Subject: Servo motor for our axis kits

Hello,

We sell feed-axis kits and spare drives for small machine tools and light robots online. We need our own AC servo motor with a serial encoder: 20,000 a year, at a works cost of at most 90 euros.

It runs on our present 200 V drives, which are set for eight poles, 2.5 A continuous and 8.5 A peak. We need 0.3 kW: 1 N m continuous, 3 N m peak, 3000 rpm. Ripple at rated torque must stay below 5 %, peak to peak. The encoder must give at least 50,000 absolute counts a turn over RS-422, and count turns on the drive's 6 V battery.

The machines fix the front: flange 90 mm square, pilot 80 h7 and 3 mm high, four 6.6 mm holes on a 100 mm circle for M6 socket screws. The shaft's 1:10 taper runs from 13 to 29 mm beyond the flange, 11 mm at its large end, with a 3 x 5 Woodruff key and an M6 end to 39 mm. It bears 245 N across the taper's end and 78 N toward the motor; the bearings must last 15,000 hours so, at full speed.

Behind the flange we have 180 mm, and 80 mm out from the axis. The limit is 3.2 kg.

Existing cables fit a male 15-way D-sub under a cover with M4 screws 55 mm apart, and a power inlet 28 x 17.4 mm inside, with 2 mm pins on a 7 x 7.5 mm grid and M3 screws 38 mm apart.

Expect coolant splash and dust (IP65), air up to 40 °C, and class F insulation.

Parcels get dropped, so it must survive 0.8 m in its carton. Most returns are dead encoders. A customer should be able to change one with a hex key, without re-timing the motor.

Our maker is a small-motor works. Its winding needle needs a free lane 2 mm wide in each slot, and it cannot bore a frame once assembled.

Regards,
Purchasing

---

**What the axis asks**

1 N m at 3000 rpm is 1 x 314 = 314 W. Eight poles at that speed mean 200 Hz, so the stator needs thin sheets; I take 0.5 mm electrical steel.

The 245 N acts 41 mm in front of the front bearing's middle, and the bearings stand 69.5 mm apart. The front one carries 245 x 110.5 / 69.5 = 390 N, the rear one 145 N. A 6003 of about 6.0 kN gives (6000 / 390)³ = 3,640 million turns, or 20,000 hours. A thin 6903 has the same bore but only about 4.6 kN, and would last under 10,000. The rear bearing is a 6202.

The C45 shaft sees 245 x 18 / 131 = 34 MPa in bending where its 11 mm end meets the 15 mm seal seat, and about as much through the key seat. Even trebled by the sharp step, that is some 100 MPa, against a fatigue limit of about 250 for this steel.

**Torque from cheap magnets**

Neodymium would make the shortest motor, but the price aim speaks for ferrite. On the surface of a 56 mm rotor, a ferrite magnet has at most π x 56 / 8 = 22 mm of arc for each pole. Standing like spokes, two magnets feed each pole through 15 mm faces, 30 mm in all. Surface magnets would need about a third more length: 13 mm of stack and half a kilogram, which takes the motor to about 3.3 kg. So I choose spokes, 7 mm thick, between laminated poles.

Whatever holds the poles must not short the magnets. Three plates and eight rods of 304 stainless do it, and poles and magnets stay clear of the steel shaft. The plates are shrunk on: 19 H7 on 19.04 js5 is at least 0.014 mm tight. Stainless grows more than C45, by about 0.01 mm over 100 K, so they still grip when hot.

**Twelve teeth and a needle**

A distributed winding has long, crossing end turns. Twelve teeth with one coil each keep the ends short and suit the needle. Each coil has 61 turns of 0.6 mm wire, and four in series make a phase. The coils stop short of each other by the 2 mm lane, which also parts the phases.

A coil holds 6.9 m of wire, so a phase has 4 x 6.9 x 0.0172 / 0.283 = 1.7 ohm, and 2.5 A lose 3 x 2.5² x 1.7 = 32 W cold. I estimate a hot spot of 140 to 145 °C in 40 °C air. That decides the insulation: PPS formers, aramid wedges and a class F film in the slots.

**Taking out the ripple**

Twelve slots and eight poles cog every 15 degrees. I split the rotor into two halves, 7.5 degrees apart, so that their pulses oppose. The rod's hole lies 3.75 degrees off the pole's middle, and the rear stacks are turned over; one punching serves both halves. The pole's R19 crown opens the gap from 0.5 mm in the middle to about 1.2 mm at the edges. I expect about 3 % of ripple at rated torque.

**A frame that is never bored together**

A stator pressed into an aluminium tube needs another machined piece, and heat must cross another joint. The bare stack, 90 mm across, serves as the housing. Its corners are notched, so that an M6 screw head clears the body by 1 mm.

The usual way to line up the bearings is to bore both seats in the bolted frame, which this maker cannot do. Instead, two dowels from each bracket enter holes reamed in the welded stack. With its dowels tight and square, each bracket is off by at most 0.010 in its own holes, 0.025 in the stack's and 0.029 of play: 0.064 mm, against an air gap of 0.5. At the rear, the small play of the bearing holder comes on top. The rear dowels also cross 19 mm of ring, so a leaning hole adds more. Off in opposite ways, the brackets tilt the shaft by 0.13 mm in 69.5, or 6 arc minutes. Such bearings allow 2 to 10, so squareness and bearing clearance must be settled before release.

Four M4 x 80 tie bolts clamp the frame. Behind the stack lies a 19 mm ring of PPS, moulded in one with the power hood, so that the leads need no separate box. Plastic would creep under the bolts; steel sleeves as long as the ring carry their load.

**The rotor goes in last**

If the rotor went in first, its magnets would pull it against the stack while the leads are connected and the frame is bolted up. So the rear bracket has a 58 mm opening, which the 56 mm rotor passes, and a separate holder closes it and carries the rear bearing. That bearing floats under a wave washer. The front one locates the shaft: a screwed keeper clamps its outer ring, which stands 0.2 mm proud, and a circlip and a shoulder hold the inner one.

**An encoder that changes with four screws**

A code disc on the motor shaft would be shortest, but the customer would then have to align disc and detector. I make the encoder a complete unit with its own two 6801 bearings, driven through an Oldham coupling 10 mm long. Its steel wings are about 0.1 mm tight in the acetal slider, to take out the backlash. Whether they stay so as it creeps has to be tested.

Flats fix the hubs to both shafts, and every encoder stores the angle between its disc and its flat, so any unit reads zero at the same place on any motor. The disc's 512 lines, interpolated 128 times, give 65,536 counts; a second track names the line.

Four M4 screws hold the unit, and windows in the cap leave their heads free. Encoder, cap and connector come off together.

**Plugs sheltered for the parcel**

The signal plug faces sideways, since a rearward one would use up length. The power plug enters its hood from the rear, beside the body. The D-sub lies in a pocket 13.8 mm deep, and its dust cap ends 5 mm below the surface. The power pins end 4 mm inside the hood. The cap is glass-filled nylon.

Three leads run from the hood through a window to the first coils, and links and a star splice complete the phases. The earth lead has its own screw on the rear bracket; sleeves, dowels and bare faces carry earth on. The encoder's ten signal wires lie in a loop, so that the cap can be lifted to reach their plug.

**Made by the thousand**

At 20,000 a year, dies and moulds pay. Brackets, bearing holder and encoder housing are die-cast A380 with 0.5 mm of stock, and the seats that must agree are turned in one chucking where possible. Sheets, plates and coupling hubs are stamped; rods and contacts are cold-headed. Most walls of the mouldings have 0.6 degrees of draft, and only the cap needs a slide. Bearings, magnets, seals, connectors, disc and screws are bought.

**Order of assembly**

Weld, ream and wind the stack. Fit bearing and keeper in the front bracket, add stator and terminal ring, connect the leads, then fit the rear bracket and tighten the bolts. Build the rotor with its rear bearing, holder and coupling hub, and guide it in from the rear. Screw down the holder, then fit earth lug, circlip and seal. The finished encoder goes on next, then the cap.

**Check against the brief**

- 1 N m at 2.5 A, 3 N m at 8.5 A, 3000 rpm and 0.3 kW: to be tested. I estimate 91 V at rated and 156 V at peak torque.
- Eight poles: met.
- Ripple below 5 %: to be tested.
- Counts: 65,536 absolute against 50,000, but not shown yet. The wiring for this, RS-422 and the battery is there, but the boards have no chips in the model; these must be chosen, then tested.
- Flange, pilot, shaft end and both plugs: met, to the given sizes.
- Bearing life: met by calculation, 20,000 hours against 15,000. A steady pull away from the motor would add to the wave washer's force, about 80 N, and cut this to some 10,000.
- Length behind the flange: met, 163.2 mm of 180. Reach from the axis: met, 68 mm of 80 at the hood's corner.
- Mass: met, 2.8 kg of 3.2.
- IP65: to be tested. Lip seal, O-ring, gasket and hood pad do most of it, but the frame's joints rely on liquid gasket and paint. The tie bolts' heads lie outside the O-ring with no seal drawn, and need one.
- Class F in 40 °C air: to be tested. The margin is only about 10 K and there is no thermal switch, so the drive must limit overload; the buyer must say whether it does.
- Drop of 0.8 m: to be tested, once the carton is designed.
- Encoder exchange: met, four screws and no re-timing. It can go on half a turn round, which eight poles do not notice, but the machine must be referenced again.
- No boring of the frame: met. Needle lane: 2 mm as drawn, none to spare, so a trial winding must prove it.
- Works cost: not costed; the sum against 90 euros is due before release. Ferrite, the bare stack and the shared pole punching serve it.

Two tight places remain. The rear bracket has only 0.8 mm of wall round a tie bolt's head beside the hood; the caster must confirm that it fills. The earth lug clears the bearing holder by 0.3 mm, so it must go in after the holder.

design.py (build123d, millimetres) builds the pieces and their assembly, and ends with product, the parts list, where each made piece names the folder of its shop programs. Its other words: bodies: what moves as one, the first standing still; joins: how the copies of a body hold; joints: a tree, each at 0 in the pose drawn; couples: gears, screws, belts and cables; cables: drawn only; order: each copy with the way it comes from, and how far; show: about six seconds of the product at work; stands: false if it is held, hung or bolted down; mounted: what a wall, door or bench holds; part_of: the larger machine; in_place: wound, tied or threaded where it sits; yearly: how many are made in a year; spec: the ratings, loads, sizes and flows of such a product; drives: what moves each axis; tools: tool points with their payload; tolerances: datums, sizes and fits that matter, by piece. Part 1 of 2:

FILE: design.py
"""AC servo motor, 1 N m, 3000 rpm, 8 poles, with a serial optical encoder.

Every piece has z along the shaft, pointing to the rear, x toward the power hood and y up.
An S_ size is a distance behind the flange face.
"""
from functools import cache
from math import cos, radians, sin, tan

from build123d import *


# ---- Body
FRAME = 90
NOTCH, LOBE_R, NOTCH_R = 29, 5, 7  # the corners are notched to clear the mounting bolts
LOBE_A, LOBE_B = FRAME / 2 - LOBE_R, NOTCH - LOBE_R
FRONT_L, STACK_L, TERMINAL_L, REAR_L, PLATE_T = 25, 35, 19, 24, 4.5
S_STACK = FRONT_L
S_TERMINAL = S_STACK + STACK_L
S_REAR = S_TERMINAL + TERMINAL_L
S_ENCODER = S_REAR + REAR_L
DRAFT, CORE_DRAFT = 0.6, 2
STOCK = 0.5  # machining stock on the die castings
LEAD_IN = 0.5
REAM_UNDER = 0.2
SEAM = 0.5  # chamfer at the encoder's joint
HOLLOW_R, BAY_W = 41.5, 35  # room for the coil ends
CLEAR = {2: 2.4, 2.5: 2.9, 3: 3.4, 4: 4.5, 6: 6.6}
PITCH = {2: 0.4, 2.5: 0.45, 3: 0.5, 4: 0.7, 6: 1}


def turn(point, angle):
    a = radians(angle)
    return (point[0] * cos(a) - point[1] * sin(a), point[0] * sin(a) + point[1] * cos(a), *point[2:])


def around(point, count, start=0):
    return [turn(point, start + k * 360 / count) for k in range(count)]


def slope(length, angle=DRAFT):
    return length * tan(radians(angle))


TIE_AT = around((LOBE_A, LOBE_B), 4)  # tie bolts, and over them the cap's screws
MOUNT_AT = around((LOBE_B, LOBE_A), 4)  # the encoder's screws
DOWEL_AT = MOUNT_AT[::2]
TIE_L, TIE_SEAT, TIE_HEAD_D, TIE_THREAD = 80, 17, 7.5, 11
DOWEL_D, FRONT_DOWEL_L, REAR_DOWEL_L, DOWEL_DEPTH, DOWEL_LEAD = 4, 16, 35, 6, 0.3  # two from each bracket reach 10 into the stack
DOWEL_HOLE, BRACKET_POSITION, STACK_POSITION = 4.05, 0.02, 0.05  # the m6 dowels are tight in the brackets and slide into the stack

# ---- Front bracket: flange 90 square, pilot 80 h7, PCD 100
EAR_T, EAR_CUT, EAR_EDGE, EAR_ROOT_R = 6.5, 6, 1, 1
FLANGE_AT = around((100 / 2, 0), 4, 45)
PILOT_D, PILOT_H = 80, 3
FRONT_WALL, FRONT_HUB_R, RIB_T, RIB_TOP = 4.5, 21.5, 2.5, 12.5
LOBE_CORE = (9.5, 15.5)  # under the tie bolts and under the dowels
SEAL = (15, 28, 7)  # bore, outside, width
FRONT_BEARING, REAR_BEARING, ENCODER_BEARING = (17, 35, 10), (15, 35, 11), (12, 21, 5)  # 6003, 6202, 6801
S_SEAL, SEAL_ROOM = -PILOT_H, 0.6  # the seal lies flush with the pilot, and clear of the shaft's step behind it
S_FRONT_BEARING, SHOULDER_D = 7, 26  # the spread circlip passes the shoulder
S_KEEPER = S_FRONT_BEARING + FRONT_BEARING[2]
S_HUB_FACE = S_KEEPER - 0.2  # the narrowest bearing still stands proud, so that the keeper squeezes its outer ring
KEEPER_D, KEEPER_BORE, KEEPER_T = 54, 30, 3
SUNK_HEAD_D, KEEPER_SINK_D, KEEPER_THREAD, PILOT_CORE = 6.72, 6.8, 7, 1  # for ISO 10642 M3, in blind holes
KEEPER_AT = around((22.5, 0), 4, 45)

# ---- Stator: 12 teeth of 61 turns; 4 coils in series make a phase of 1.65 ohm. With the magnets at 80 C and the current 15 degrees ahead,
# 2.5 A give 1 N m and need 91 V between lines at 3000 rpm; 8.5 A give 3 N m and need 156 V
SHEET_T, SLOTS, STATOR_BORE = 0.5, 12, 57
SHEETS = round(STACK_L / SHEET_T)
HALF_SLOT = 180 / SLOTS
TOOTH_W, SLOT_MOUTH, TIP_BACK, YOKE, SLOT_R = 5.5, 2.6, 30.1, 38.8, 0.5
# One film lines each slot and folds in under the tooth tips, where the wedge laps it by 3.2; both stand 2.5 out of the stack
LINER_T, LINER_PLAY, LINER_R, LINER_MOUTH, LINER_PROUD = 0.25, 0.05, 0.3, 3, 2.5
LINED, LINER_L = LINER_PLAY + LINER_T, STACK_L + 2 * LINER_PROUD
WEDGE_W, WEDGE_T = 9.4, 0.5
FORMER_R, FORMER_H, SADDLE_H, SADDLE_R, CHEEK_AT, CHEEK_T, CHEEK_W = 41.2, 10, 4, 1.2, 28.9, 1, 9
COIL_FROM, COIL_TO, NEEDLE_LANE = 31.2, 38.2, 2  # the lane also parts the two phases of a slot; the turns fill 73 % of what is left
SPLICE, S_SPLICE = (4.6, 2.8, 5), S_TERMINAL + FORMER_H + 1

# ---- Rotor: two halves, each of 8 ferrite magnets that stand like spokes between laminated poles
POLES, ROTOR_D, CROWN_R, POLE_T, POLE_SHEETS = 8, 56, 19, 1, 17
POLE_L = POLE_SHEETS * POLE_T  # the strip is held to 0.02, a stack to 0.35
# The rod's hole lies off the pole's middle, and the rear half is turned over. So the halves stand half a cogging period apart,
# which leaves 1 % of cogging and 3 % of ripple at rated torque
SKEW = 360 / (2 * SLOTS) / 4
MAGNET_T, MAGNET_L, MAGNET_FROM, MAGNET_TO, HOOK, POLE_FOOT, GLUE = 7, POLE_L - 0.5, 11.3, 26.3, 1.5, 10.6, 0.05
ROD_HOLE, ROD_D, ROD_R, ROD_HEAD_D, ROD_HEAD_H = 4, 3.96, 21, 6, 1.2
ROD_AT, POLE_ROD_AT = around((ROD_R, 0), POLES), turn((ROD_R, 0), SKEW)
PEG_D, PEG_TIGHT, PEG_H, PEG_AT = 1.6, 0.02, 0.5, (25, -1.4)  # half-sheared; it locks each sheet to the next in the die
END_PLATE_D, END_PLATE_T, CORE_BORE = 54, 2, 19
CORE_L = 2 * POLE_L + 3 * END_PLATE_T
S_CORE = S_STACK + (STACK_L - CORE_L) / 2
# Flats tie the poles to the shaft, the shaft to its hub, and the other hub to the encoder's shaft
CORE_FLAT, HUB_FLAT, FLAT_PLAY = 9, 4.5, 0.02

# ---- Shaft: taper 1:10, 11 at its large end, M6 thread, Woodruff key DIN 6888 3 x 5
TAPER_D, TAPER_L, S_TAPER_END, S_TIP, THREAD_D = 11, 16, -29, -39, 6  # the nut is full with a hub that overhangs by 1 and its washer
S_TAPER = S_TAPER_END + TAPER_L
S_STEP, COLLAR_D = -11, 21
KEY_W, KEY_H, KEY_D, KEY_DEPTH = 3, 5, 13, 3.8
KEY_SEAT_W = KEY_W - 0.02  # P9
S_KEY = S_TAPER_END + TAPER_L / 2
KEY_CENTRE = (TAPER_D - TAPER_L / 20) / 2 - KEY_DEPTH + KEY_D / 2
CLIP_T, CLIP_GROOVE_W, CLIP_GROOVE_D, CLIP_BACK, CLIP_LUG = 1, 1.1, 16.2, 2.3, 3.8  # DIN 471 17 x 1
SPRING_WASHER, WASHER_H, WASHER_SPLIT = (6.1, 11.8, 1.6), 2.5, 28  # DIN 127 B6, 3.2 high when free; the nut is only run on
SHRINK, PRESS, SEAT_FIT = 0.04, 0.03, 0.005  # the shaft is so much larger than end plates, hubs and bearings (k5)
S_REAR_BEARING = 76

# ---- Terminal housing with the power hood
HOOD_W, HOOD_TOP, HOOD_L, HOOD_R, FLARE_R, FLARE_W = 34, 66.5, 40, 2, 4, 39.4
HOOD_FLOOR, MOUTH_W, MOUTH_FROM, MOUTH_TO = 44.9, 28, 46.6, 64
HOOD_EAR_X, HOOD_EAR_Y, HOOD_EAR_R, HOOD_EAR_FLAT, HOOD_EAR_L = 55.4, 19, 5.3, 7, 23
HOOD_INSERT = (3, 5.6, 6)  # thread, outside, length
HOOD_INSERT_AT = [(HOOD_EAR_X, k * HOOD_EAR_Y) for k in (-1, 1)]
HOOD_WALL, KEYWAY_W, LEDGE, BLOCK_SEAT, BLOCK_T = 2.5, 20, 1, 24, 3.5
SLEEVE_D, SLEEVE_PLAY, HOUSING_PASS = 7, 0.1, 4.3  # steel sleeves carry the tie bolts' load through the plastic
CONTACT_D, CONTACT_L, CONTACT_COLLAR, CUP_D, CUP_L, CUP_BORE, CUP_FLOOR = 2, 12, (3.8, 0.8), 2.6, 3.5, 1.5, -1
CONTACT_AT = [(x, y) for x in (59, 51.5) for y in (-7, 0, 7)]  # U, V, W, earth and two blind places for a brake
PAD_T, PAD_GAP, PAD_W = 1, 0.7, 38  # squeezed 30 %
PAD_FROM, PAD_TO = TERMINAL_L - 0.3, HOOD_L - 0.3  # its front edge presses on the housing and shuts the leads' window

# ---- Rear bracket and bearing holder
FLAT_L, FLAT_GAP = 22, 0.3  # beside the hood the flat is shallower, and leaves a wall round the tie bolt's head
RECESS_W = PAD_W + 2  # the pad's seat in that flat
WEB_FROM, WEB_TO, WEB_ROOM_R, OPENING_D, REGISTER_D, REGISTER_L = 5, 9, 40.5, 58, 78, 6
WALL_CORES = around((40.3, 16.5), 4) + around((16.5, 40.3), 4)  # core the thick wall out beside the lobes
HOLDER_D, HOLDER_T, HOLDER_FLAT, HOLDER_HUB_R, HOLDER_HOLE, SPIGOT_L, SLIP = 75, 3, 29.8, 21, 27, 4, 0.03
S_HOLDER = S_REAR + WEB_TO
HOLDER_AT = around((33.5, 0), 4, 45)
WAVE, WAVE_H = (28, 34, 0.4), 1.5  # fitted; it is 3 high when free
EARTH_AT, LUG_T, GROMMET_AT, GROMMET_SLOT = (33.6, 5), 0.8, (33.1, -9.5), (9.5, 4.5)
EARTH_WASHER = (4.1, 7, 1.2)  # DIN 7980 4

# ---- Oldham coupling, 30 x 10
COUPLING_D, COUPLING_L, HUB_BORE, HUB_D, HUB_T, WING_W, FLOAT = 30, 10, 10, 16, 3, 5, 0.3  # the float at each hub takes up the stack's tolerance
WING_TIGHT = 0.09  # with the nickel 0.1: the walls of the widest slot still press on the greased wings when 80 K warmer
SLOT_DEPTH, LAND_D = 4, 14  # slots and pockets go deeper than the land that stops the hub, so that the walls spring
SLIDER_FLOOR_R, SLIDER_CORNER_R = 0.6, 0.8  # no notch at the foot of a springing wall
WING_ROOT_R, SIDE_FLOAT, SEAT_CORNER_R, SLOT_LEAD, SLIDER_WALL = 1.5, 0.5, 2.5, 0.7, 1.3
S_SLIDER = 92.2
S_MOTOR_HUB = S_SLIDER - FLOAT
S_ENCODER_HUB = S_SLIDER + COUPLING_L - HUB_T + FLOAT

# ---- Encoder, from the rear bracket's face: 512 lines x 128 steps give 65,536 counts
REGISTER_H, O_CORD, O_GROOVE_W, O_GROOVE_D, O_GROOVE_AT = 5, 1.5, 2, 75.6, -3.5
DECK, DECK_T, RIM_R, RIM_H, ENCODER_HUB_R = 10, 3, 35.5, 1, 13.3
BEARINGS_FROM, SPACER_L, LIP_T, LIP_D, BOND = 1, 1.5, 1.2, 17, 0.02
BEARINGS_TO = BEARINGS_FROM + 2 * ENCODER_BEARING[2] + SPACER_L
ENCODER_WAVE = (17, 20.6, 0.2)  # between the outer rings; squeezed from 2.3 to 1.5 it preloads the pair with 15 N
DISC_AT, DISC_D, DISC_T, TRACK_R, DISC_SEAT_D, DISC_SEAT_T, NECK_D, NOSE_L = 15.5, 46, 1, 20, 20, 1.3, 14.5, 2.5
DETECTOR_AT, DETECTOR_T, DETECTOR_R, DETECTOR_SPAN = 12.5, 1, (14, 31.3), (-51, 51)
DETECTOR_SCREWS = [turn((28, 0), a) for a in (-44, 44)]  # outside the disc, where a driver reaches them
RING_R, RING_T, RING_H, RETAINER_W, RETAINER_T = 33.4, 1.4, 13, 8, 4
BOARD_AT, BOARD_R, BOARD_T = DECK + RING_H, 33, 1.6
BOARD_SCREWS = around((29, 0), 3, 60)
LEAD_ANGLE, LEAD_R, LEAD_SLOT, INLET_R, SIGNAL_X = 25, 27, (9, 4), 16.5, -21
DETECTOR_POSTS, POST_D = [*DETECTOR_SCREWS, turn((LEAD_R, 0), LEAD_ANGLE), (TRACK_R, 0)], 5.4
LED_PITCH = 2.54

# ---- Cap
GASKET_T, GASKET_GAP, FOOT_D = 1.5, 1, 6.6  # feet under the ears stop the squeeze at 33 %
S_CAP = S_ENCODER + PLATE_T + GASKET_GAP
CAP_BASE, CAP_EAR_H, CAP_BORE_D, CAP_WINDOW_D = 4.2, 9.2, 7.2, 7.6
CAP_SEAT, CAP_WALL, END_WALL, CAP_PAD = 4.5, 2.3, 3.2, 4.4
DRUM_R, DRUM_H, DRUM_ROOT_R = 38.4, 29, 2.5
BLOCK_R, BLOCK_FLAT, BLOCK_EDGE, CAP_H, BLOCK_BLEND = 36.8, -4.8, -21, 54.7, 0.5
BLOCK_SLOPE = 30  # the far side of the block falls away
PANEL_X, PANEL_W, PANEL_L, PANEL_DEPTH = -13.5, 10, 58, 1.2
POCKET_Y, POCKET_Z, POCKET_L, POCKET_W, POCKET_FLOOR = -2, 43, 42, 17, -18.6
COVER_INSERT, COVER_PITCH = (4, 6, 6), 55
DSUB_PITCH, DSUB_FLANGE, DSUB_SHELL, DSUB_BODY = 33.3, (39.2, 12.5, 0.8), (26, 9.2, 6), (27.5, 10.7, 4)  # D-sub, shell size A, IEC 60807
DSUB_CUTOUT, JACK_SLOT = (28.8, 11.4), 3.2  # the standard's cut-out, slotted out to the jack screws
JACK_D, JACK_H, JACK_L = 5.2, 6, 6.5
SHAFT_NUT, JACK_NUT = (6, 10, 5.2), (3, 5.5, 2.4)  # thread, across flats, height
COVER_AT = [POCKET_Y + k * COVER_PITCH / 2 for k in (-1, 1)]
JACK_AT = [POCKET_Y + k * DSUB_PITCH / 2 for k in (-1, 1)]

# ---- Rating label
LABEL, LABEL_T, S_LABEL = 49, 0.2, 8.5
FILM_L, FILM_T, S_FILM, FILM_WRAP = 51.4, 0.1, 8.2, 80

FAR = 70  # beyond every corner
ON_BASE = (Align.CENTER, Align.CENTER, Align.MIN)
CUT = Mode.SUBTRACT


# ---- Sketches and features that several pieces share

def outline(corners):
    """A face from corners (x, y) or (x, y, radius)."""
    with BuildSketch() as sketch:
        Polygon(*[c[:2] for c in corners], align=None)
        for c in corners:
            if len(c) > 2:
                fillet(sketch.vertices().sort_by_distance((*c[:2], 0))[0], c[2])
    face = sketch.face()
    return face if face.normal_at().Z > 0 else -face


def mirrored(half):
    return half + [(x, -y, *r) for x, y, *r in reversed(half) if y > 1e-6]


def rectangle(x0, x1, y0, y1, r=0):
    return outline([(x, y, r) if r else (x, y) for x, y in ((x0, y0), (x1, y0), (x1, y1), (x0, y1))])


def lobed(inset=0):
    half, notch = FRAME / 2 - inset, NOTCH - inset
    corner = [(half, notch, LOBE_R - inset), (notch, notch, NOTCH_R + inset), (notch, half, LOBE_R - inset)]
    return outline([turn(c, 90 * k) for k in range(4) for c in corner])


def hollow():
    """The room round the coil ends, with a bay behind each flat so that the wall stays even."""
    with BuildSketch() as sketch:
        Circle(HOLLOW_R)
        for angle in (0, 90):
            RectangleRounded(2 * HOLLOW_R + 0.8, BAY_W, 3, rotation=angle)
        fillet([v for v in sketch.vertices() if abs(Vector(v).length - HOLLOW_R) < 0.01], 1)
    return sketch.face()


def drafted(face, z0, z1, angle=DRAFT):
    """The face at z0, narrowing toward z1."""
    solid = Solid.extrude_taper(face if face.normal_at().Z > 0 else -face, (0, 0, abs(z1 - z0)), angle)
    return Pos(0, 0, z0) * (solid if z1 > z0 else solid.mirror(Plane.XY))


def turned(profile):
    """A body of revolution about z from corners (r, z) or (r, z, radius)."""
    return Solid.revolve(Plane.XZ * outline(profile), 360, Axis.Z)


def pins(places, d, z0, z1, angle=0):
    """Round bosses or holes, d across at z0 and narrowing toward z1."""
    pin = turned([(0, z0), (d / 2, z0), (d / 2 - slope(abs(z1 - z0), angle), z1), (0, z1)])
    return [Pos(x, y) * pin for x, y in places]


def tapped(places, d, z0, z1):
    """Blind threads from z0 to z1; the core hole goes three pitches further and ends in the drill's point."""
    way, r = (1 if z1 > z0 else -1), (d - PITCH[d]) / 2
    floor = z1 + way * 3 * PITCH[d]
    hole = turned([(0, z0), (d / 2, z0), (d / 2, z1), (r, z1), (r, floor), (0, floor + way * slope(r, 20))])
    return [Pos(x, y) * hole for x, y in places]


def reamed(places, d, z0, z1):
    """Blind holes for dowels; the drill goes a little further than the reamer."""
    way, r = (1 if z1 > z0 else -1), (d - REAM_UNDER) / 2
    hole = turned([(0, z0), (d / 2 + DOWEL_LEAD, z0), (d / 2, z0 + way * DOWEL_LEAD), (d / 2, z1), (r, z1), (r, z1 + way * 0.6), (0, z1 + way * (0.6 + slope(r, 20)))])
    return [Pos(x, y) * hole for x, y in places]


def seam(z, way):
    """The chamfer round the outline at the face z, which looks along way."""
    return Pos(0, 0, z) * Solid.make_cylinder(FAR, 1.8 * SEAM, Plane((0, 0, -0.9 * SEAM - way * 0.4 * SEAM))) - drafted(lobed(-SEAM), z - way * 2 * SEAM, z + way * SEAM, 45)


def sideways(x, y, z):
    """A place whose own z points toward the hood's side."""
    return Location(Plane((x, y, z), x_dir=(0, 1, 0), z_dir=(1, 0, 0)))


def flatted(d, flat):
    """A bore with a flat on its +x side."""
    with BuildSketch() as sketch:
        Circle(d / 2)
        add(rectangle(flat, d, -d, d), mode=CUT)
    return sketch.face()


def shaft_flat(flat, z0, z1):
    """What the mill takes from a seat, to suit the flat in a bore."""
    return Solid.extrude(Pos(0, 0, z0) * rectangle(flat - FLAT_PLAY, FAR, -FAR, FAR), (0, 0, z1 - z0))


def ring(bore, outside, z0, z1):
    return turned([(bore / 2, z0), (outside / 2, z0), (outside / 2, z1), (bore / 2, z1)])


# ---- Frame

PILOT_CUT = [(FAR, 0), (PILOT_D / 2, 0), (PILOT_D / 2, LEAD_IN - PILOT_H), (PILOT_D / 2 - LEAD_IN, -PILOT_H)]
SEAL_CUT = [(SEAL[1] / 2 + LEAD_IN, -PILOT_H), (SEAL[1] / 2, LEAD_IN - PILOT_H), (SEAL[1] / 2, S_SEAL + SEAL[2]), (SHOULDER_D / 2, S_SEAL + SEAL[2])]
FRONT_SEAT_CUT = [(FRONT_BEARING[1] / 2 + LEAD_IN, S_HUB_FACE), (FRONT_BEARING[1] / 2, S_HUB_FACE - LEAD_IN), (FRONT_BEARING[1] / 2, S_FRONT_BEARING), (SHOULDER_D / 2, S_FRONT_BEARING)]
FRONT_BOSS_R = 28


@cache
def front_casting():
    top, nose, hub = FRONT_L + STOCK, -PILOT_H - STOCK, S_KEEPER + STOCK
    half, short = FRAME / 2, FRAME / 2 - EAR_CUT
    flange = outline([turn(c, 90 * k) for k in range(4) for c in ((half, short), (short, half))])
    with BuildPart() as blank:
        add(drafted(lobed(-0.03), -STOCK, top))
        with Locations((0, 0, -STOCK)):
            Box(2 * FAR, 2 * FAR, EAR_T + STOCK, align=ON_BASE)
        fillet([e for e in blank.edges().filter_by_position(Axis.Z, EAR_T - 0.01, EAR_T + 0.01) if e.center().length < FAR], EAR_ROOT_R)
        add(drafted(flange, -STOCK, top + 1), mode=Mode.INTERSECT)
    with BuildPart() as ear_edges:
        for x, y in around((NOTCH + EAR_ROOT_R + 10, NOTCH + EAR_ROOT_R + 10), 4):
            with Locations((x, y, EAR_T - EAR_EDGE)):
                Box(20, 20, 2 * EAR_EDGE, align=ON_BASE)
        add(drafted(flange, EAR_T - EAR_EDGE, EAR_T + EAR_EDGE, 45), mode=CUT)
    with BuildPart() as room:
        add(drafted(hollow(), top, FRONT_WALL, 1.3))
        fillet(room.edges().group_by(Axis.Z)[0], 1.5)
    with BuildPart() as part:
        add(blank.part)
        add(ear_edges.part, mode=CUT)
        add(room.part, mode=CUT)
        add(turned([(0, 1), (PILOT_D / 2 + 2, 1), (PILOT_D / 2 + 2, -STOCK), (PILOT_D / 2 + STOCK, -STOCK, 0.8), (PILOT_D / 2 + 0.35, nose), (0, nose)]))
        add(turned([(17.2, nose), (36.8, nose), (36.4, PILOT_CORE, 1), (17.5, PILOT_CORE, 1)]), mode=CUT)  # the pilot is cored out
        add(turned([(0, 2), (FRONT_HUB_R + 2, 2), (FRONT_HUB_R + 2, FRONT_WALL), (FRONT_HUB_R, FRONT_WALL, 1.5), (FRONT_HUB_R - 0.5, hub), (0, hub)]))
        add(pins(KEEPER_AT, 8.4, FRONT_WALL - 1, hub, CORE_DRAFT))
        rib = drafted(rectangle(FRONT_HUB_R - 2, HOLLOW_R + 2, -RIB_T / 2 - 0.3, RIB_T / 2 + 0.3), FRONT_WALL - 1, RIB_TOP, CORE_DRAFT)
        add([Rot(0, 0, 90 * k) * rib for k in range(4)])
        seal, neck, seat = SEAL[1] / 2 - 0.3, SHOULDER_D / 2 - 0.4, FRONT_BEARING[1] / 2 - 0.3
        add(turned([(0, nose), (seal, nose), (seal - 0.4, S_SEAL + SEAL[2] - STOCK, 0.6), (neck, S_SEAL + SEAL[2] - STOCK), (neck - 0.2, S_FRONT_BEARING + STOCK),
                    (seat - 0.45, S_FRONT_BEARING + STOCK, 0.8), (seat, hub), (0, hub)]), mode=CUT)
        add(pins(TIE_AT, 3.2, top, top - 12, CORE_DRAFT) + pins(DOWEL_AT, 3.4, top, top - 6, CORE_DRAFT), mode=CUT)  # cored leads
        add(pins(MOUNT_AT[1::2], 5.5, top, 4, CORE_DRAFT), mode=CUT)  # the lobes are cored out
        add(pins(TIE_AT, 5, -STOCK, LOBE_CORE[0], CORE_DRAFT) + pins(DOWEL_AT, 5, -STOCK, LOBE_CORE[1], CORE_DRAFT), mode=CUT)
    return part.part


def make_front_bracket():
    with BuildPart() as part:
        add(front_casting())
        add(turned([(0, -5), (FAR, -5), *PILOT_CUT, *SEAL_CUT, *FRONT_SEAT_CUT[::-1], (FRONT_BOSS_R, S_HUB_FACE), (FRONT_BOSS_R, FRONT_L),
                    (FAR, FRONT_L), (FAR, FRONT_L + 2), (0, FRONT_L + 2)]), mode=CUT)
        add(pins(FLANGE_AT, CLEAR[6], 0, EAR_T + 0.5), mode=CUT)
        add(tapped(TIE_AT, 4, FRONT_L, FRONT_L - TIE_THREAD) + tapped(KEEPER_AT, 3, S_HUB_FACE, S_HUB_FACE - KEEPER_THREAD), mode=CUT)
        add(reamed(DOWEL_AT, DOWEL_D, FRONT_L, FRONT_L - DOWEL_DEPTH), mode=CUT)
    return part.part


def make_bearing_keeper():
    with BuildPart() as part:
        with BuildSketch():
            Circle(KEEPER_D / 2)
            Circle(KEEPER_BORE / 2, mode=CUT)
        extrude(amount=KEEPER_T)
        with Locations(*[(x, y, KEEPER_T) for x, y in KEEPER_AT]):
            CounterSinkHole(CLEAR[3] / 2, KEEPER_SINK_D / 2, counter_sink_angle=90)
    return part.part


def hood_floor(z):
    """The underside of the hood, which overhangs the rear bracket."""
    return HOOD_FLOOR - slope(HOOD_L - z)


def hood_ramps(inset):
    """The ears beside the hood's mouth run out into its sides along these slopes."""
    tip, root = HOOD_EAR_Y + HOOD_EAR_R - inset, HOOD_W / 2 - inset
    ramp = mirrored([(HOOD_L + 1, tip + 1), (HOOD_L - HOOD_EAR_FLAT + 2.2, tip + 1), (HOOD_L - HOOD_EAR_L - 2.2, root - 1)])
    return Solid.extrude(Plane((0, 0, 0), x_dir=(0, 0, 1), z_dir=(-1, 0, 0)) * outline(ramp), (FAR, 0, 0))


def hood_room():
    """The hood's inside: the mouth, a ledge for the contact block, and the window through which the leads pass."""
    half = MOUTH_W / 2
    with BuildPart() as room:
        add(drafted(rectangle(MOUTH_FROM, MOUTH_TO, -half, half, 0.6), HOOD_L, BLOCK_SEAT))
        add(drafted(rectangle(MOUTH_FROM + 0.3, MOUTH_TO - LEDGE, LEDGE - half, half - LEDGE, 0.6), BLOCK_SEAT, HOOD_WALL))
        add(drafted(rectangle(HOLLOW_R - 4, MOUTH_FROM + 3, -KEYWAY_W / 2, KEYWAY_W / 2), HOOD_L, BLOCK_SEAT - 15))
        add(pins(HOOD_INSERT_AT, HOOD_INSERT[1] - 0.06, HOOD_L, HOOD_L - HOOD_INSERT[2]))
        add([core & hood_ramps(1.6) for core in pins(HOOD_INSERT_AT, HOOD_INSERT[1] - 0.6, HOOD_L - 1, HOOD_L - HOOD_EAR_L + 5, DRAFT)])  # cores the ears out
    return room.part


def make_terminal_housing():
    half, flat = HOOD_W / 2, HOOD_FLOOR + 0.5
    with BuildSketch() as section:
        add(outline(mirrored([(HOOD_TOP, half, HOOD_R), (flat, half, FLARE_R), (flat, half + 6), (HOLLOW_R + 1.5, half + 6)])))
        Rectangle(2 * FAR, FLARE_W, mode=Mode.INTERSECT)
    with BuildPart() as hood:
        add(drafted(section.face(), HOOD_L, 0))
        fillet([e for e in hood.edges().group_by(Axis.Z)[0] if e.center().X > HOOD_TOP - 0.6], 1.2)
        with BuildSketch(mode=Mode.PRIVATE) as lug:
            with Locations((HOOD_EAR_X, 0)):
                SlotCenterToCenter(2 * HOOD_EAR_Y, 2 * HOOD_EAR_R, rotation=90)
            for side in (-1, 1):
                add(outline([(HOOD_EAR_X + k * w, side * y) for k, w, y in ((-1, 7.2, half - 1), (1, 7.2, half - 1), (1, 4.6, HOOD_EAR_Y + 2.3), (-1, 4.6, HOOD_EAR_Y + 2.3))]))
        add(drafted(lug.face(), HOOD_L, HOOD_L - HOOD_EAR_L - 1) & hood_ramps(0))
        below = [(0, TERMINAL_L), (hood_floor(TERMINAL_L), TERMINAL_L), (hood_floor(HOOD_L + 1), HOOD_L + 1), (0, HOOD_L + 1)]
        extrude(Plane.XZ * outline(below), FAR, both=True, mode=CUT)
    with BuildPart() as part:
        add(drafted(lobed(), TERMINAL_L, 0))
        add(hood.part)
        add(drafted(Face(hollow().outer_wire().offset_2d(slope(TERMINAL_L))), TERMINAL_L, 0), mode=CUT)
        add(hood_room(), mode=CUT)
        add(pins(TIE_AT, SLEEVE_D + SLEEVE_PLAY + 2 * slope(TERMINAL_L), TERMINAL_L, 0, DRAFT), mode=CUT)
        add(pins(MOUNT_AT, HOUSING_PASS + 2 * slope(TERMINAL_L), TERMINAL_L, 0, DRAFT), mode=CUT)
    return part.part


def make_contact_block():
    """Built in the terminal housing's coordinates, from its seat. Its keel closes the slot in the hood's floor."""
    play = slope(HOOD_L - BLOCK_SEAT) + 0.15  # the glue fills it and seals the hood
    half, keel, mouth = MOUTH_W / 2 - play, KEYWAY_W / 2 - play, HOOD_L - BLOCK_SEAT
    with BuildPart() as part:
        add(drafted(rectangle(MOUTH_FROM + play, MOUTH_TO - play, -half, half, 0.6), 0, BLOCK_T))
        foot = rectangle(hood_floor(BLOCK_SEAT), MOUTH_FROM + 0.6, -keel, keel)
        add([drafted(foot, 0, mouth), drafted(foot, 0, TERMINAL_L - BLOCK_SEAT, 1)])
        add(drafted(rectangle(MOUTH_FROM - 1, MOUTH_FROM + 2, -2.3, 2.3), 1, mouth - 1))  # keys the plug
        for y in (-3.5, 3.5):
            add(drafted(rectangle(MOUTH_FROM + 2.6, MOUTH_TO - 2, y - 0.6, y + 0.6), 1, BLOCK_T + 4))  # creepage ribs
        add(pins(CONTACT_AT[:4], CUP_D - PRESS, 0, BLOCK_T) + pins(CONTACT_AT[4:], CUP_D, 1.2, BLOCK_T), mode=CUT)
    return part.part


COLLAR_R, COLLAR_TOP = CONTACT_COLLAR[0] / 2, BLOCK_T + CONTACT_COLLAR[1]  # the collar takes the plug's push, a knurl in the block its pull
CONTACT_PROFILE = [(0, CUP_FLOOR), (CUP_BORE / 2, CUP_FLOOR), (CUP_BORE / 2, -CUP_L), (CUP_D / 2 - 0.2, -CUP_L), (CUP_D / 2, 0.4 - CUP_L), (CUP_D / 2, BLOCK_T),
                   (COLLAR_R, BLOCK_T), (COLLAR_R, COLLAR_TOP), (CONTACT_D / 2, COLLAR_TOP),
                   (CONTACT_D / 2, CONTACT_L - 0.8), (CONTACT_D / 2 - 0.4, CONTACT_L), (0, CONTACT_L)]


def make_power_contact():
    with BuildPart() as part:
        revolve(Plane.XZ * outline(CONTACT_PROFILE), Axis.Z)
    return part.part


def make_hood_gasket():
    with BuildPart() as part:
        with BuildSketch():
            RectangleRounded(PAD_W, PAD_TO - PAD_FROM, 1)
        extrude(amount=PAD_T)
    return part.part


REGISTER_CUT = [(REGISTER_D / 2 + 0.6, REAR_L), (REGISTER_D / 2, REAR_L - 1), (REGISTER_D / 2, REAR_L - REGISTER_L), (REGISTER_D / 2 - 0.5, REAR_L - REGISTER_L - 0.5),
                (REGISTER_D / 2 - 0.5, WEB_TO), (OPENING_D / 2 + LEAD_IN, WEB_TO), (OPENING_D / 2, WEB_TO - LEAD_IN), (OPENING_D / 2, 0)]
MOUNT_THREAD, WEB_BOSS = 9.5, 1


@cache
def rear_casting():
    top = REAR_L + STOCK
    with BuildPart() as room:
        add(turned([(0, -STOCK), (WEB_ROOM_R, -STOCK), (WEB_ROOM_R - 0.3, WEB_FROM, 1.5), (0, WEB_FROM)]))
        add(pins(HOLDER_AT, 7.5, WEB_FROM + 1, WEB_BOSS, 3) + pins([EARTH_AT], 8.4, WEB_FROM + 1, WEB_BOSS, 3), mode=CUT)
    with BuildPart() as part:
        add(drafted(lobed(), top, -STOCK))
        floor = hood_floor(TERMINAL_L - 1)
        add(drafted(rectangle(floor - FLAT_GAP, FAR, -FAR, FAR), -1, FLAT_L), mode=CUT)  # the hood lies over this flat
        add(drafted(rectangle(floor - PAD_GAP, FAR, -RECESS_W / 2, RECESS_W / 2), -1, FLAT_L), mode=CUT)
        add(room.part, mode=CUT)
        r = REGISTER_D / 2
        add(turned([(0, top), (r - STOCK, top), (r - 1.3, WEB_TO + STOCK, 0.8), (OPENING_D / 2 - 0.3, WEB_TO + STOCK), (OPENING_D / 2 - 0.6, WEB_FROM), (0, WEB_FROM)]), mode=CUT)
        with BuildSketch(mode=Mode.PRIVATE) as slot:
            with Locations(GROMMET_AT):
                SlotOverall(*GROMMET_SLOT, rotation=90)
        add(drafted(slot.face(), WEB_TO + 1, WEB_FROM - 0.5, 3), mode=CUT)
        add(pins(TIE_AT, TIE_HEAD_D - 0.5, top, TIE_SEAT + STOCK, 3) + pins(TIE_AT, 4.1, -STOCK, 15, CORE_DRAFT), mode=CUT)  # cored leads
        add(pins(MOUNT_AT, 3.2, top, top - 12, CORE_DRAFT) + pins(MOUNT_AT, 3.6, -STOCK, 10, CORE_DRAFT), mode=CUT)
        add(pins(WALL_CORES, 4.6, top, WEB_TO - 1, CORE_DRAFT), mode=CUT)
    return part.part


def make_rear_bracket():
    with BuildPart() as part:
        add(rear_casting())
        add(turned([(0, -2), (FAR, -2), (FAR, 0), *REGISTER_CUT[::-1], (FAR, REAR_L), (FAR, REAR_L + 2), (0, REAR_L + 2)]), mode=CUT)
        add(pins(TIE_AT, CLEAR[4], 0, REAR_L) + pins(TIE_AT, TIE_HEAD_D, TIE_SEAT, REAR_L), mode=CUT)
        add(tapped(MOUNT_AT, 4, REAR_L, REAR_L - MOUNT_THREAD), mode=CUT)
        add(reamed(DOWEL_AT, DOWEL_D, 0, DOWEL_DEPTH), mode=CUT)
        add(seam(REAR_L, 1), mode=CUT)
        add(pins(HOLDER_AT, 3, 0, WEB_TO) + pins([EARTH_AT], 4, 0, WEB_TO), mode=CUT)
    return part.part


HOLDER_NOSE = S_REAR_BEARING - S_HOLDER
HOLDER_FLOOR = HOLDER_NOSE + REAR_BEARING[2] + WAVE_H
SPIGOT_CUT = [(HOLDER_D / 2 + 2, 0), ((OPENING_D - SLIP) / 2, 0), ((OPENING_D - SLIP) / 2, LEAD_IN - SPIGOT_L), ((OPENING_D - SLIP) / 2 - LEAD_IN, -SPIGOT_L)]
REAR_SEAT_CUT = [(REAR_BEARING[1] / 2 + LEAD_IN, HOLDER_NOSE), (REAR_BEARING[1] / 2, HOLDER_NOSE + LEAD_IN), (REAR_BEARING[1] / 2, HOLDER_FLOOR), (HOLDER_HOLE / 2 - 1, HOLDER_FLOOR)]


@cache
def holder_casting():
    spigot, seat, nose = OPENING_D / 2, REAR_BEARING[1] / 2, HOLDER_NOSE - STOCK
    with BuildSketch() as flange:
        Circle(HOLDER_D / 2)
        with Locations((HOLDER_FLAT, 0)):
            Rectangle(FAR, FAR, align=(Align.MIN, Align.CENTER), mode=CUT)  # leaves room for the earth screw
        fillet(flange.vertices(), 3)
    with BuildPart() as part:
        add(drafted(flange.face(), -STOCK, HOLDER_T, CORE_DRAFT))
        add(turned([(0, 0), (spigot + 0.7, 0), (spigot + 0.3, -SPIGOT_L), (0, -SPIGOT_L)]))
        add(turned([(0, 0), (HOLDER_HUB_R, 0), (HOLDER_HUB_R - 0.5, nose), (0, nose)]))
        add(turned([(HOLDER_HUB_R - 0.1, -SPIGOT_L - 1), (spigot - 2.7, -SPIGOT_L - 1), (spigot - 3, 0, 1), (HOLDER_HUB_R + 0.2, 0, 1)]), mode=CUT)
        add(turned([(0, nose), (seat - 0.3, nose), (seat - 0.8, HOLDER_FLOOR - STOCK, 0.8), (HOLDER_HOLE / 2, HOLDER_FLOOR - STOCK), (HOLDER_HOLE / 2 + 0.2, HOLDER_T), (0, HOLDER_T)]), mode=CUT)
    return part.part


def make_bearing_holder():
    with BuildPart() as part:
        add(holder_casting())
        add(turned([(0, HOLDER_NOSE - 2), (SPIGOT_CUT[0][0], HOLDER_NOSE - 2), *SPIGOT_CUT, (SPIGOT_CUT[-1][0], HOLDER_NOSE), *REAR_SEAT_CUT, (0, HOLDER_FLOOR)]), mode=CUT)
        add(pins(HOLDER_AT, CLEAR[3], 0, HOLDER_T), mode=CUT)
    return part.part


# ---- Stator

def tooth(along, across):
    """A point of the slot on +x, measured on the tooth beside it."""
    return turn((along, -across), HALF_SLOT)


def slot_corners(inset=0):
    """Half of the slot, less inset: the middle of its floor, the tooth's root, and the corner under the tooth's tip."""
    side = TOOTH_W / 2 + inset
    neck = (TIP_BACK + inset - side * sin(radians(HALF_SLOT))) / cos(radians(HALF_SLOT))
    return [((YOKE - inset) / cos(radians(HALF_SLOT)), 0), tooth(YOKE - inset, side), tooth(neck, side)]


def slot_outline():
    middle, root, neck = slot_corners()
    return outline(mirrored([middle, (*root, SLOT_R), neck, (TIP_BACK, 2.8), (STATOR_BORE / 2 + 1, SLOT_MOUTH / 2), (STATOR_BORE / 2 - 1, SLOT_MOUTH / 2)]))


def make_stator_lamination():
    with BuildPart() as part:
        with BuildSketch():
            add(lobed())
            Circle(STATOR_BORE / 2, mode=CUT)
            with PolarLocations(0, SLOTS):
                add(slot_outline(), mode=CUT)
            with Locations(*TIE_AT):
                Circle(CLEAR[4] / 2, mode=CUT)
            with Locations(*DOWEL_AT):
                Circle(DOWEL_HOLE / 2, mode=CUT)
        extrude(amount=SHEET_T)
    return part.part


def make_slot_liner():
    with BuildPart() as part:
        with BuildSketch():
            add(outline(mirrored([(*corner, LINER_R + LINER_T) for corner in slot_corners(LINER_PLAY)])))
            add(outline(mirrored([(*corner, LINER_R) for corner in slot_corners(LINED)])), mode=CUT)
            with Locations((TIP_BACK, 0)):
                Rectangle(2, LINER_MOUTH, mode=CUT)
        extrude(amount=LINER_L)
    return part.part


def make_slot_wedge():
    with BuildPart() as part:
        with BuildSketch():
            RectangleRounded(WEDGE_W, LINER_L, 1)
        extrude(amount=WEDGE_T)
    return part.part


def make_coil_former():
    """Covers one end of the teeth, and drops over the ends of the liners."""
    with BuildPart() as saddle:
        add(drafted(rectangle(CHEEK_AT + 0.3, YOKE + 0.5, -TOOTH_W / 2, TOOTH_W / 2), 0, SADDLE_H))
        fillet(saddle.edges().group_by(Axis.Z)[-1].filter_by(Axis.X), SADDLE_R)
        add(drafted(rectangle(CHEEK_AT, CHEEK_AT + CHEEK_T, -CHEEK_W / 2, CHEEK_W / 2), 0, FORMER_H))
    with BuildPart() as part:
        add(pins([(0, 0)], 2 * FORMER_R, 0, FORMER_H, DRAFT))
        add(drafted(outline(around(((YOKE + slope(FORMER_H)) / cos(radians(HALF_SLOT)), 0, 1.3), SLOTS)), FORMER_H, 0), mode=CUT)
        add([Rot(0, 0, HALF_SLOT * (2 * k + 1)) * saddle.part for k in range(SLOTS)])
    return part.part


def coil_depth(along):
    """How thick the winding lies on its tooth."""
    return slope(along, HALF_SLOT) - TOOTH_W / 2 - LINED - NEEDLE_LANE / 2 / cos(radians(HALF_SLOT))


def make_coil():
    w, h, r = TOOTH_W + 2 * LINED, STACK_L + 2 * SADDLE_H, SADDLE_R + LINED
    with BuildPart() as part:
        for along in (COIL_FROM, COIL_TO):
            with BuildSketch(Plane.YZ.offset(along)):
                RectangleRounded(w + 2 * coil_depth(along), h + 2 * coil_depth(along), r + coil_depth(along))
        loft()
        with BuildSketch(Plane.YZ):
            RectangleRounded(w, h, r)
        extrude(amount=FAR, mode=CUT)
    return part.part


# ---- Rotor

def pole_outline():
    side = MAGNET_T / 2 + GLUE
    flank = [(ROTOR_D, side - HOOK), (MAGNET_TO + GLUE, side - HOOK), (MAGNET_TO + GLUE, side), (MAGNET_FROM - GLUE, side), (MAGNET_FROM - GLUE, side - 0.8), (POLE_FOOT, side - 0.8)]
    with BuildSketch() as sketch:
        add(outline(mirrored([turn((along, -across), 180 / POLES) for along, across in flank])))
        with Locations((ROTOR_D / 2 - CROWN_R, 0)):
            Circle(CROWN_R, mode=Mode.INTERSECT)  # the crown widens the gap toward the pole's edges
        with Locations(POLE_ROD_AT):
            Circle(ROD_HOLE / 2, mode=CUT)
    return sketch.face()


def make_pole_lamination():
    with BuildPart() as part:
        extrude(pole_outline(), POLE_T)
        add(pins([PEG_AT], PEG_D + PEG_TIGHT, POLE_T, POLE_T + PEG_H))
        add(pins([PEG_AT], PEG_D, 0, PEG_H), mode=CUT)
    return part.part


def make_pole_end_lamination():
    """The last sheet of a stack is pierced where the others have their peg."""
    with BuildPart() as part:
        extrude(pole_outline(), POLE_T)
        add(pins([PEG_AT], PEG_D, 0, POLE_T), mode=CUT)
    return part.part


def make_magnet():
    with BuildPart() as part:
        extrude(rectangle(MAGNET_FROM, MAGNET_TO, -MAGNET_T / 2, MAGNET_T / 2), MAGNET_L)
        chamfer(part.edges().filter_by(Axis.Z), 0.3)
    return part.part


def make_rotor_end_plate():
    """One at each end of the core, and one between its halves."""
    with BuildPart() as part:
        with BuildSketch():
            Circle(END_PLATE_D / 2)
            add(flatted(CORE_BORE, CORE_FLAT), mode=CUT)
            with Locations(*ROD_AT):
                Circle(ROD_HOLE / 2, mode=CUT)
        extrude(amount=END_PLATE_T)
    return part.part


def make_rotor_rod():
    head, shank = ROD_HEAD_D / 2, ROD_D / 2
    with BuildPart() as part:
        revolve(Plane.XZ * outline([(0, -ROD_HEAD_H), (head, -ROD_HEAD_H, 0.5), (head, 0), (shank, 0), (shank, CORE_L), (head, CORE_L),
                                    (head, CORE_L + ROD_HEAD_H, 0.5), (0, CORE_L + ROD_HEAD_H)]), Axis.Z)
    return part.part


def step_up(r, z, edge=LEAD_IN):
    return [(r - edge, z), (r, z + edge)]


def step_down(r, z, edge=LEAD_IN):
    return [(r, z - edge), (r - edge, z)]


R_SEAL, R_FRONT, R_CORE = SEAL[0] / 2, (FRONT_BEARING[0] + SEAT_FIT) / 2, (CORE_BORE + SHRINK) / 2
R_REAR, R_HUB, R_TAPER_END = (REAR_BEARING[0] + SEAT_FIT) / 2, (HUB_BORE + PRESS) / 2, (TAPER_D - TAPER_L / 10) / 2
S_CLIP_LAND, S_COLLAR, S_SHAFT_END = S_SEAL + SEAL[2] + SEAL_ROOM, S_CORE + CORE_L, S_MOTOR_HUB + HUB_T
SHAFT_FRONT = [*step_up(THREAD_D / 2, S_TIP, 0.7), (THREAD_D / 2, S_TAPER_END), (R_TAPER_END, S_TAPER_END), (TAPER_D / 2, S_TAPER), (TAPER_D / 2, S_STEP),
               (R_SEAL - 0.7, S_STEP), (R_SEAL, S_STEP + 1.5), (R_SEAL, S_CLIP_LAND), *step_up(R_FRONT, S_CLIP_LAND, 0.3), (R_FRONT, S_KEEPER),
               *step_up(R_CORE, S_KEEPER, 0.3), (R_CORE, S_COLLAR), *step_up(COLLAR_D / 2, S_COLLAR, 0.2)]
SHAFT_REAR = [*step_down(COLLAR_D / 2, S_REAR_BEARING, 0.3), (R_REAR, S_REAR_BEARING), *step_down(R_REAR, S_MOTOR_HUB), (R_HUB, S_MOTOR_HUB), *step_down(R_HUB, S_SHAFT_END, 0.3)]


def key_disc(height, width):
    with BuildPart() as part:
        with BuildSketch(Plane.YZ):
            Circle(KEY_D / 2)
            with Locations((height - KEY_D / 2, 0)):
                Rectangle(KEY_D, 2 * KEY_D, align=(Align.MIN, Align.CENTER), mode=CUT)
        extrude(amount=width / 2, both=True)
    return part.part


def make_shaft():
    with BuildPart() as part:
        revolve(Plane.XZ * outline([(0, S_TIP), *SHAFT_FRONT, *SHAFT_REAR, (0, S_SHAFT_END)]), Axis.Z)
        add(ring(CLIP_GROOVE_D, COLLAR_D, S_FRONT_BEARING - CLIP_GROOVE_W, S_FRONT_BEARING), mode=CUT)
        add(Pos(0, KEY_CENTRE, S_KEY) * key_disc(KEY_D / 2, KEY_SEAT_W), mode=CUT)
        add([shaft_flat(CORE_FLAT, S_KEEPER, S_COLLAR), shaft_flat(HUB_FLAT, S_MOTOR_HUB, S_SHAFT_END)], mode=CUT)
    return part.part


def hub_outline(wing_w):
    with BuildSketch() as sketch:
        Circle(HUB_D / 2)
        Rectangle(COUPLING_D - 1, wing_w)
        fillet(sketch.vertices().filter_by(lambda v: abs(v.Y) > 1), WING_ROOT_R)
    return sketch.face()


def make_coupling_hub():
    with BuildPart() as part:
        with BuildSketch():
            add(hub_outline(WING_W + WING_TIGHT))
            add(flatted(HUB_BORE, HUB_FLAT), mode=CUT)
        extrude(amount=HUB_T)
    return part.part

def make_coupling_slider():
    r, middle, seat_r = COUPLING_D / 2, COUPLING_L / 2, HUB_D / 2 + SIDE_FLOAT
    with BuildSketch() as seat:
        Circle(seat_r)
        Rectangle(COUPLING_D + 4, WING_W)
        fillet(seat.vertices().filter_by(lambda v: abs(v.X) < seat_r and abs(v.Y) > 1), SEAT_CORNER_R)  # clears the roots of the wings
    with BuildSketch() as pockets:
        Circle(r - SLIDER_WALL)
        offset(seat.sketch, SLIDER_WALL, mode=CUT)
        for angle in (70, 110):
            Rectangle(COUPLING_D, 1.2, rotation=angle, mode=CUT)
        fillet(pockets.vertices().filter_by(lambda v: v.center().length > r - 2 * SLIDER_WALL or abs(v.X) < seat_r / 2 + 1), SLIDER_CORNER_R)
    mouth = drafted(Face(seat.wire().offset_2d(SLOT_LEAD, Kind.INTERSECTION)), 0, SLOT_LEAD, 45)
    with BuildPart() as relief:
        add(drafted(seat.face(), HUB_T, SLOT_DEPTH))
        add(pins([(0, 0)], LAND_D, SLOT_DEPTH, HUB_T, DRAFT), mode=CUT)
    with BuildPart() as part:
        add(turned([(HUB_BORE / 2 + 0.5, 0), (r - slope(middle), 0), (r, middle), (r - slope(middle), COUPLING_L), (HUB_BORE / 2 + 0.5, COUPLING_L), (HUB_BORE / 2 + 0.4, middle)]))
        for face in (Location(), Pos(0, 0, COUPLING_L) * Rot(180, 0, 90)):
            extrude(face * seat.sketch, HUB_T, mode=CUT)
            add([face * mouth, face * relief.part], mode=CUT)
            add([face * drafted(pocket, 0, SLOT_DEPTH) for pocket in pockets.faces()], mode=CUT)
        floors = part.faces().filter_by(Plane.XY).filter_by_position(Axis.Z, SLOT_DEPTH - 0.1, COUPLING_L - SLOT_DEPTH + 0.1)
        fillet(floors.edges().filter_by(lambda e: e.position_at(0.5).project_to_plane(Plane.XY).length < r - SLIDER_WALL / 2), SLIDER_FLOOR_R)
    return part.part


# ---- Encoder

R_REGISTER = (REGISTER_D - SLIP) / 2
PLATE_CUT = [(FAR, 0), (R_REGISTER, 0), (R_REGISTER, LEAD_IN - REGISTER_H), (R_REGISTER - LEAD_IN, -REGISTER_H)]
R_ENCODER_SEAT = (ENCODER_BEARING[1] + BOND) / 2
ENCODER_SEAT_CUT = [(R_ENCODER_SEAT + 0.3, 0), (R_ENCODER_SEAT, 0.3), (R_ENCODER_SEAT, BEARINGS_TO), (LIP_D / 2 - 0.5, BEARINGS_TO)]
SKIRT_R = RIM_R - 2.5


@cache
def encoder_casting():
    under, nose, seat, lip = DECK - DECK_T, -REGISTER_H - STOCK, ENCODER_BEARING[1] / 2, BEARINGS_TO + LIP_T
    with BuildPart() as room:
        add(turned([(ENCODER_HUB_R - 0.4, nose), (RIM_R, nose), (RIM_R - 0.3, 0.5, 0.8), (SKIRT_R, 1), (SKIRT_R - 0.3, under, 1), (ENCODER_HUB_R + 0.3, under, 1)]))
        add(pins([(0, 0)], 2 * ENCODER_HUB_R + 2, nose, -STOCK))
        add(pins(BOARD_SCREWS, 9, under + 1, 2, 3), mode=CUT)
    with BuildPart() as part:
        add(drafted(lobed(), -STOCK, PLATE_T, 1.5))
        fillet(part.edges().group_by(Axis.Z)[-1], SEAM)
        add(turned([(0, nose), (REGISTER_D / 2 + 0.3, nose), (REGISTER_D / 2 + 0.55, 0), (RIM_R, 0), (RIM_R, PLATE_T), (RIM_R - 0.2, DECK + RIM_H),
                    (RING_R + 0.2, DECK + RIM_H), (RING_R + 0.1, DECK), (ENCODER_HUB_R + 0.2, DECK, 0.8), (ENCODER_HUB_R, lip), (0, lip)]))
        add(pins(DETECTOR_POSTS, POST_D, DECK - 1, DETECTOR_AT + STOCK, 3))
        add(room.part, mode=CUT)
        add(turned([(0, -1), (seat - 0.3, -1), (seat - 0.8, BEARINGS_TO - STOCK, 0.6), (LIP_D / 2, BEARINGS_TO - STOCK), (LIP_D / 2 + 0.1, lip), (0, lip)]), mode=CUT)
    return part.part


def make_encoder_housing():
    with BuildPart() as part:
        add(encoder_casting())
        add(turned([(0, -7), (FAR, -7), *PLATE_CUT, (SKIRT_R - 5, -REGISTER_H), (SKIRT_R - 5, 0), *ENCODER_SEAT_CUT, (0, BEARINGS_TO)]), mode=CUT)
        add(ring(O_GROOVE_D, REGISTER_D + 1, O_GROOVE_AT, O_GROOVE_AT + O_GROOVE_W), mode=CUT)
        add(pins(DETECTOR_POSTS, POST_D, DETECTOR_AT, DETECTOR_AT + 2 * STOCK), mode=CUT)  # faced, for the optical gap
        add(seam(0, -1), mode=CUT)
        add(pins(MOUNT_AT, CLEAR[4], 0, PLATE_T) + pins(TIE_AT, 3, 0, PLATE_T), mode=CUT)
        add(pins(BOARD_SCREWS, 2.5, 0, DECK) + pins(DETECTOR_SCREWS, 2, 0, DETECTOR_AT), mode=CUT)
    return part.part


ENCODER_TIP = S_ENCODER_HUB - S_ENCODER
R_JOURNAL, R_NOSE = (ENCODER_BEARING[0] + SEAT_FIT) / 2, (HUB_BORE - 0.2) / 2  # the disc has room to be centred by its track
JOURNAL_FROM = ENCODER_TIP + HUB_T + 0.3  # the hub bears on the spacer ring, not on this shoulder
ENCODER_SHAFT_FRONT = [*step_up(R_HUB, ENCODER_TIP, 0.3), (R_HUB, JOURNAL_FROM), *step_up(R_JOURNAL, JOURNAL_FROM, 0.3), (R_JOURNAL, BEARINGS_TO), (NECK_D / 2, BEARINGS_TO),
                       (NECK_D / 2, DISC_AT - DISC_SEAT_T), *step_up(DISC_SEAT_D / 2, DISC_AT - DISC_SEAT_T, 0.3)]
ENCODER_SHAFT_REAR = [(DISC_SEAT_D / 2, DISC_AT), (R_NOSE, DISC_AT), *step_down(R_NOSE, DISC_AT + NOSE_L, 0.3)]


def make_encoder_shaft():
    with BuildPart() as part:
        revolve(Plane.XZ * outline([(0, ENCODER_TIP), *ENCODER_SHAFT_FRONT, *ENCODER_SHAFT_REAR, (0, DISC_AT + NOSE_L)]), Axis.Z)
        add(shaft_flat(HUB_FLAT, ENCODER_TIP, JOURNAL_FROM), mode=CUT)
    return part.part


def make_code_disc():
    with BuildPart() as part:
        with BuildSketch():
            Circle(DISC_D / 2)
            Circle(HUB_BORE / 2, mode=CUT)
        extrude(amount=DISC_T)
        chamfer(part.edges().filter_by(GeomType.CIRCLE), 0.25)
    return part.part


def make_emitter_ring():
    """Keeps dust from the disc, carries the main board, and holds the emitter over the track."""
    lean, inside = slope(RING_H), RING_R - RING_T
    with BuildPart() as part:
        add(turned([(inside + lean, 0), (RING_R - lean, 0), (RING_R, RING_H), (inside, RING_H)]))
        for x, y in BOARD_SCREWS:
            add(pins([(x, y)], 7, RING_H, 0, DRAFT))
        add(drafted(rectangle(TRACK_R - RETAINER_W / 2, inside + 0.6, -RETAINER_W / 2, RETAINER_W / 2, 1.5), RING_H, RING_H - RETAINER_T))
        add(pins(BOARD_SCREWS, CLEAR[2.5] + 2 * lean, RING_H, 0, DRAFT), mode=CUT)
        add(pins([(TRACK_R, 0)], 3.2, RING_H, RING_H - RETAINER_T) + pins([(TRACK_R, 0)], 4, RING_H, RING_H - 1), mode=CUT)
    return part.part


def make_detector_board():
    first, last = DETECTOR_SPAN
    with BuildPart() as part:
        with BuildSketch() as sketch:
            add(outline([(0, 0), turn((FAR, 0), first), turn((FAR, 0), last)]))
            Circle(DETECTOR_R[1], mode=Mode.INTERSECT)
            Circle(DETECTOR_R[0], mode=CUT)
            fillet(sketch.vertices(), 1)
            with Locations(*DETECTOR_SCREWS):
                Circle(2.2 / 2, mode=CUT)
        extrude(amount=DETECTOR_T)
    return part.part


def make_main_board():
    with BuildPart() as part:
        with BuildSketch():
            Circle(BOARD_R)
            with Locations(*BOARD_SCREWS):
                Circle(2.7 / 2, mode=CUT)
            with Locations(turn((LEAD_R, 0), LEAD_ANGLE)):
                SlotOverall(*LEAD_SLOT, rotation=LEAD_ANGLE + 90, mode=CUT)
            with Locations((TRACK_R - LED_PITCH / 2, 0), (TRACK_R + LED_PITCH / 2, 0)):
                Circle(0.9 / 2, mode=CUT)
        extrude(amount=BOARD_T)
    return part.part


# ---- Cap

def segment(inset):
    with BuildSketch() as sketch:
        Circle(BLOCK_R - inset)
        with Locations((BLOCK_FLAT + slope(POCKET_Z - DRUM_H) - inset, 0)):
            Rectangle(FAR, 2 * FAR, align=(Align.MIN, Align.CENTER), mode=CUT)
    return sketch.face()


def block(inset, z0, z1):
    """The connector block, or the room in it."""
    with BuildPart() as part:
        add(drafted(segment(inset), z0, z1))
        normal = Vector(-sin(radians(BLOCK_SLOPE)), 0, cos(radians(BLOCK_SLOPE)))
        split(bisect_by=Plane(Vector(BLOCK_EDGE, 0, CAP_H) - normal * inset, z_dir=normal), keep=Keep.BOTTOM)
        if not inset:
            fillet(part.edges().filter_by(lambda e: e.center().Z > z0 + 1), BLOCK_BLEND)
    return part.part


def cap_room():
    inside, roof = DRUM_R - CAP_WALL - 0.3, CAP_H - END_WALL
    half = POCKET_L / 2 + CAP_WALL
    with BuildPart() as room:
        add(turned([(0, 0), (inside + 0.4, 0), (inside, 0.5), (inside - slope(DRUM_H), DRUM_H - CAP_WALL, 0.6), (0, DRUM_H - CAP_WALL)]))
        add(block(CAP_WALL, DRUM_H - CAP_WALL - 1, roof))
        add(drafted(rectangle(POCKET_FLOOR - CAP_WALL, 0, POCKET_Y - half, POCKET_Y + half, 1.5), CAP_H, POCKET_Z - POCKET_W / 2 - CAP_WALL), mode=CUT)
        for y in COVER_AT:
            add(drafted(rectangle(BLOCK_FLAT - CAP_PAD, 0, y - 5.2, y + 5.2, 1), CAP_H, POCKET_Z - 5), mode=CUT)
        for y in JACK_AT:
            add(drafted(rectangle(POCKET_FLOOR - CAP_PAD, POCKET_FLOOR, y - 1.8, y + 1.8, 1), CAP_H, POCKET_Z + JACK_NUT[1] / 2 + 0.1), mode=CUT)  # keeps the nut from turning
    return room.part


def cap_pocket():
    """What the mould's slide forms: the pocket, the D-sub's cut-out and the holes of the inserts."""
    depth = BLOCK_FLAT - POCKET_FLOOR
    with BuildSketch() as cutout:
        RectangleRounded(*DSUB_CUTOUT, 2)
        SlotCenterToCenter(DSUB_PITCH, JACK_SLOT)
    with BuildPart() as part:
        add(drafted(rectangle(-POCKET_L / 2, POCKET_L / 2, -POCKET_W / 2, POCKET_W / 2, 0.5), 1, -depth))
        add(drafted(cutout.face(), -depth, -depth - CAP_WALL - 0.1))
        add(pins([(y - POCKET_Y, 0) for y in COVER_AT], COVER_INSERT[1] - 0.08, 1, -CAP_PAD - 0.3))
    return sideways(BLOCK_FLAT, POCKET_Y, POCKET_Z) * part.part
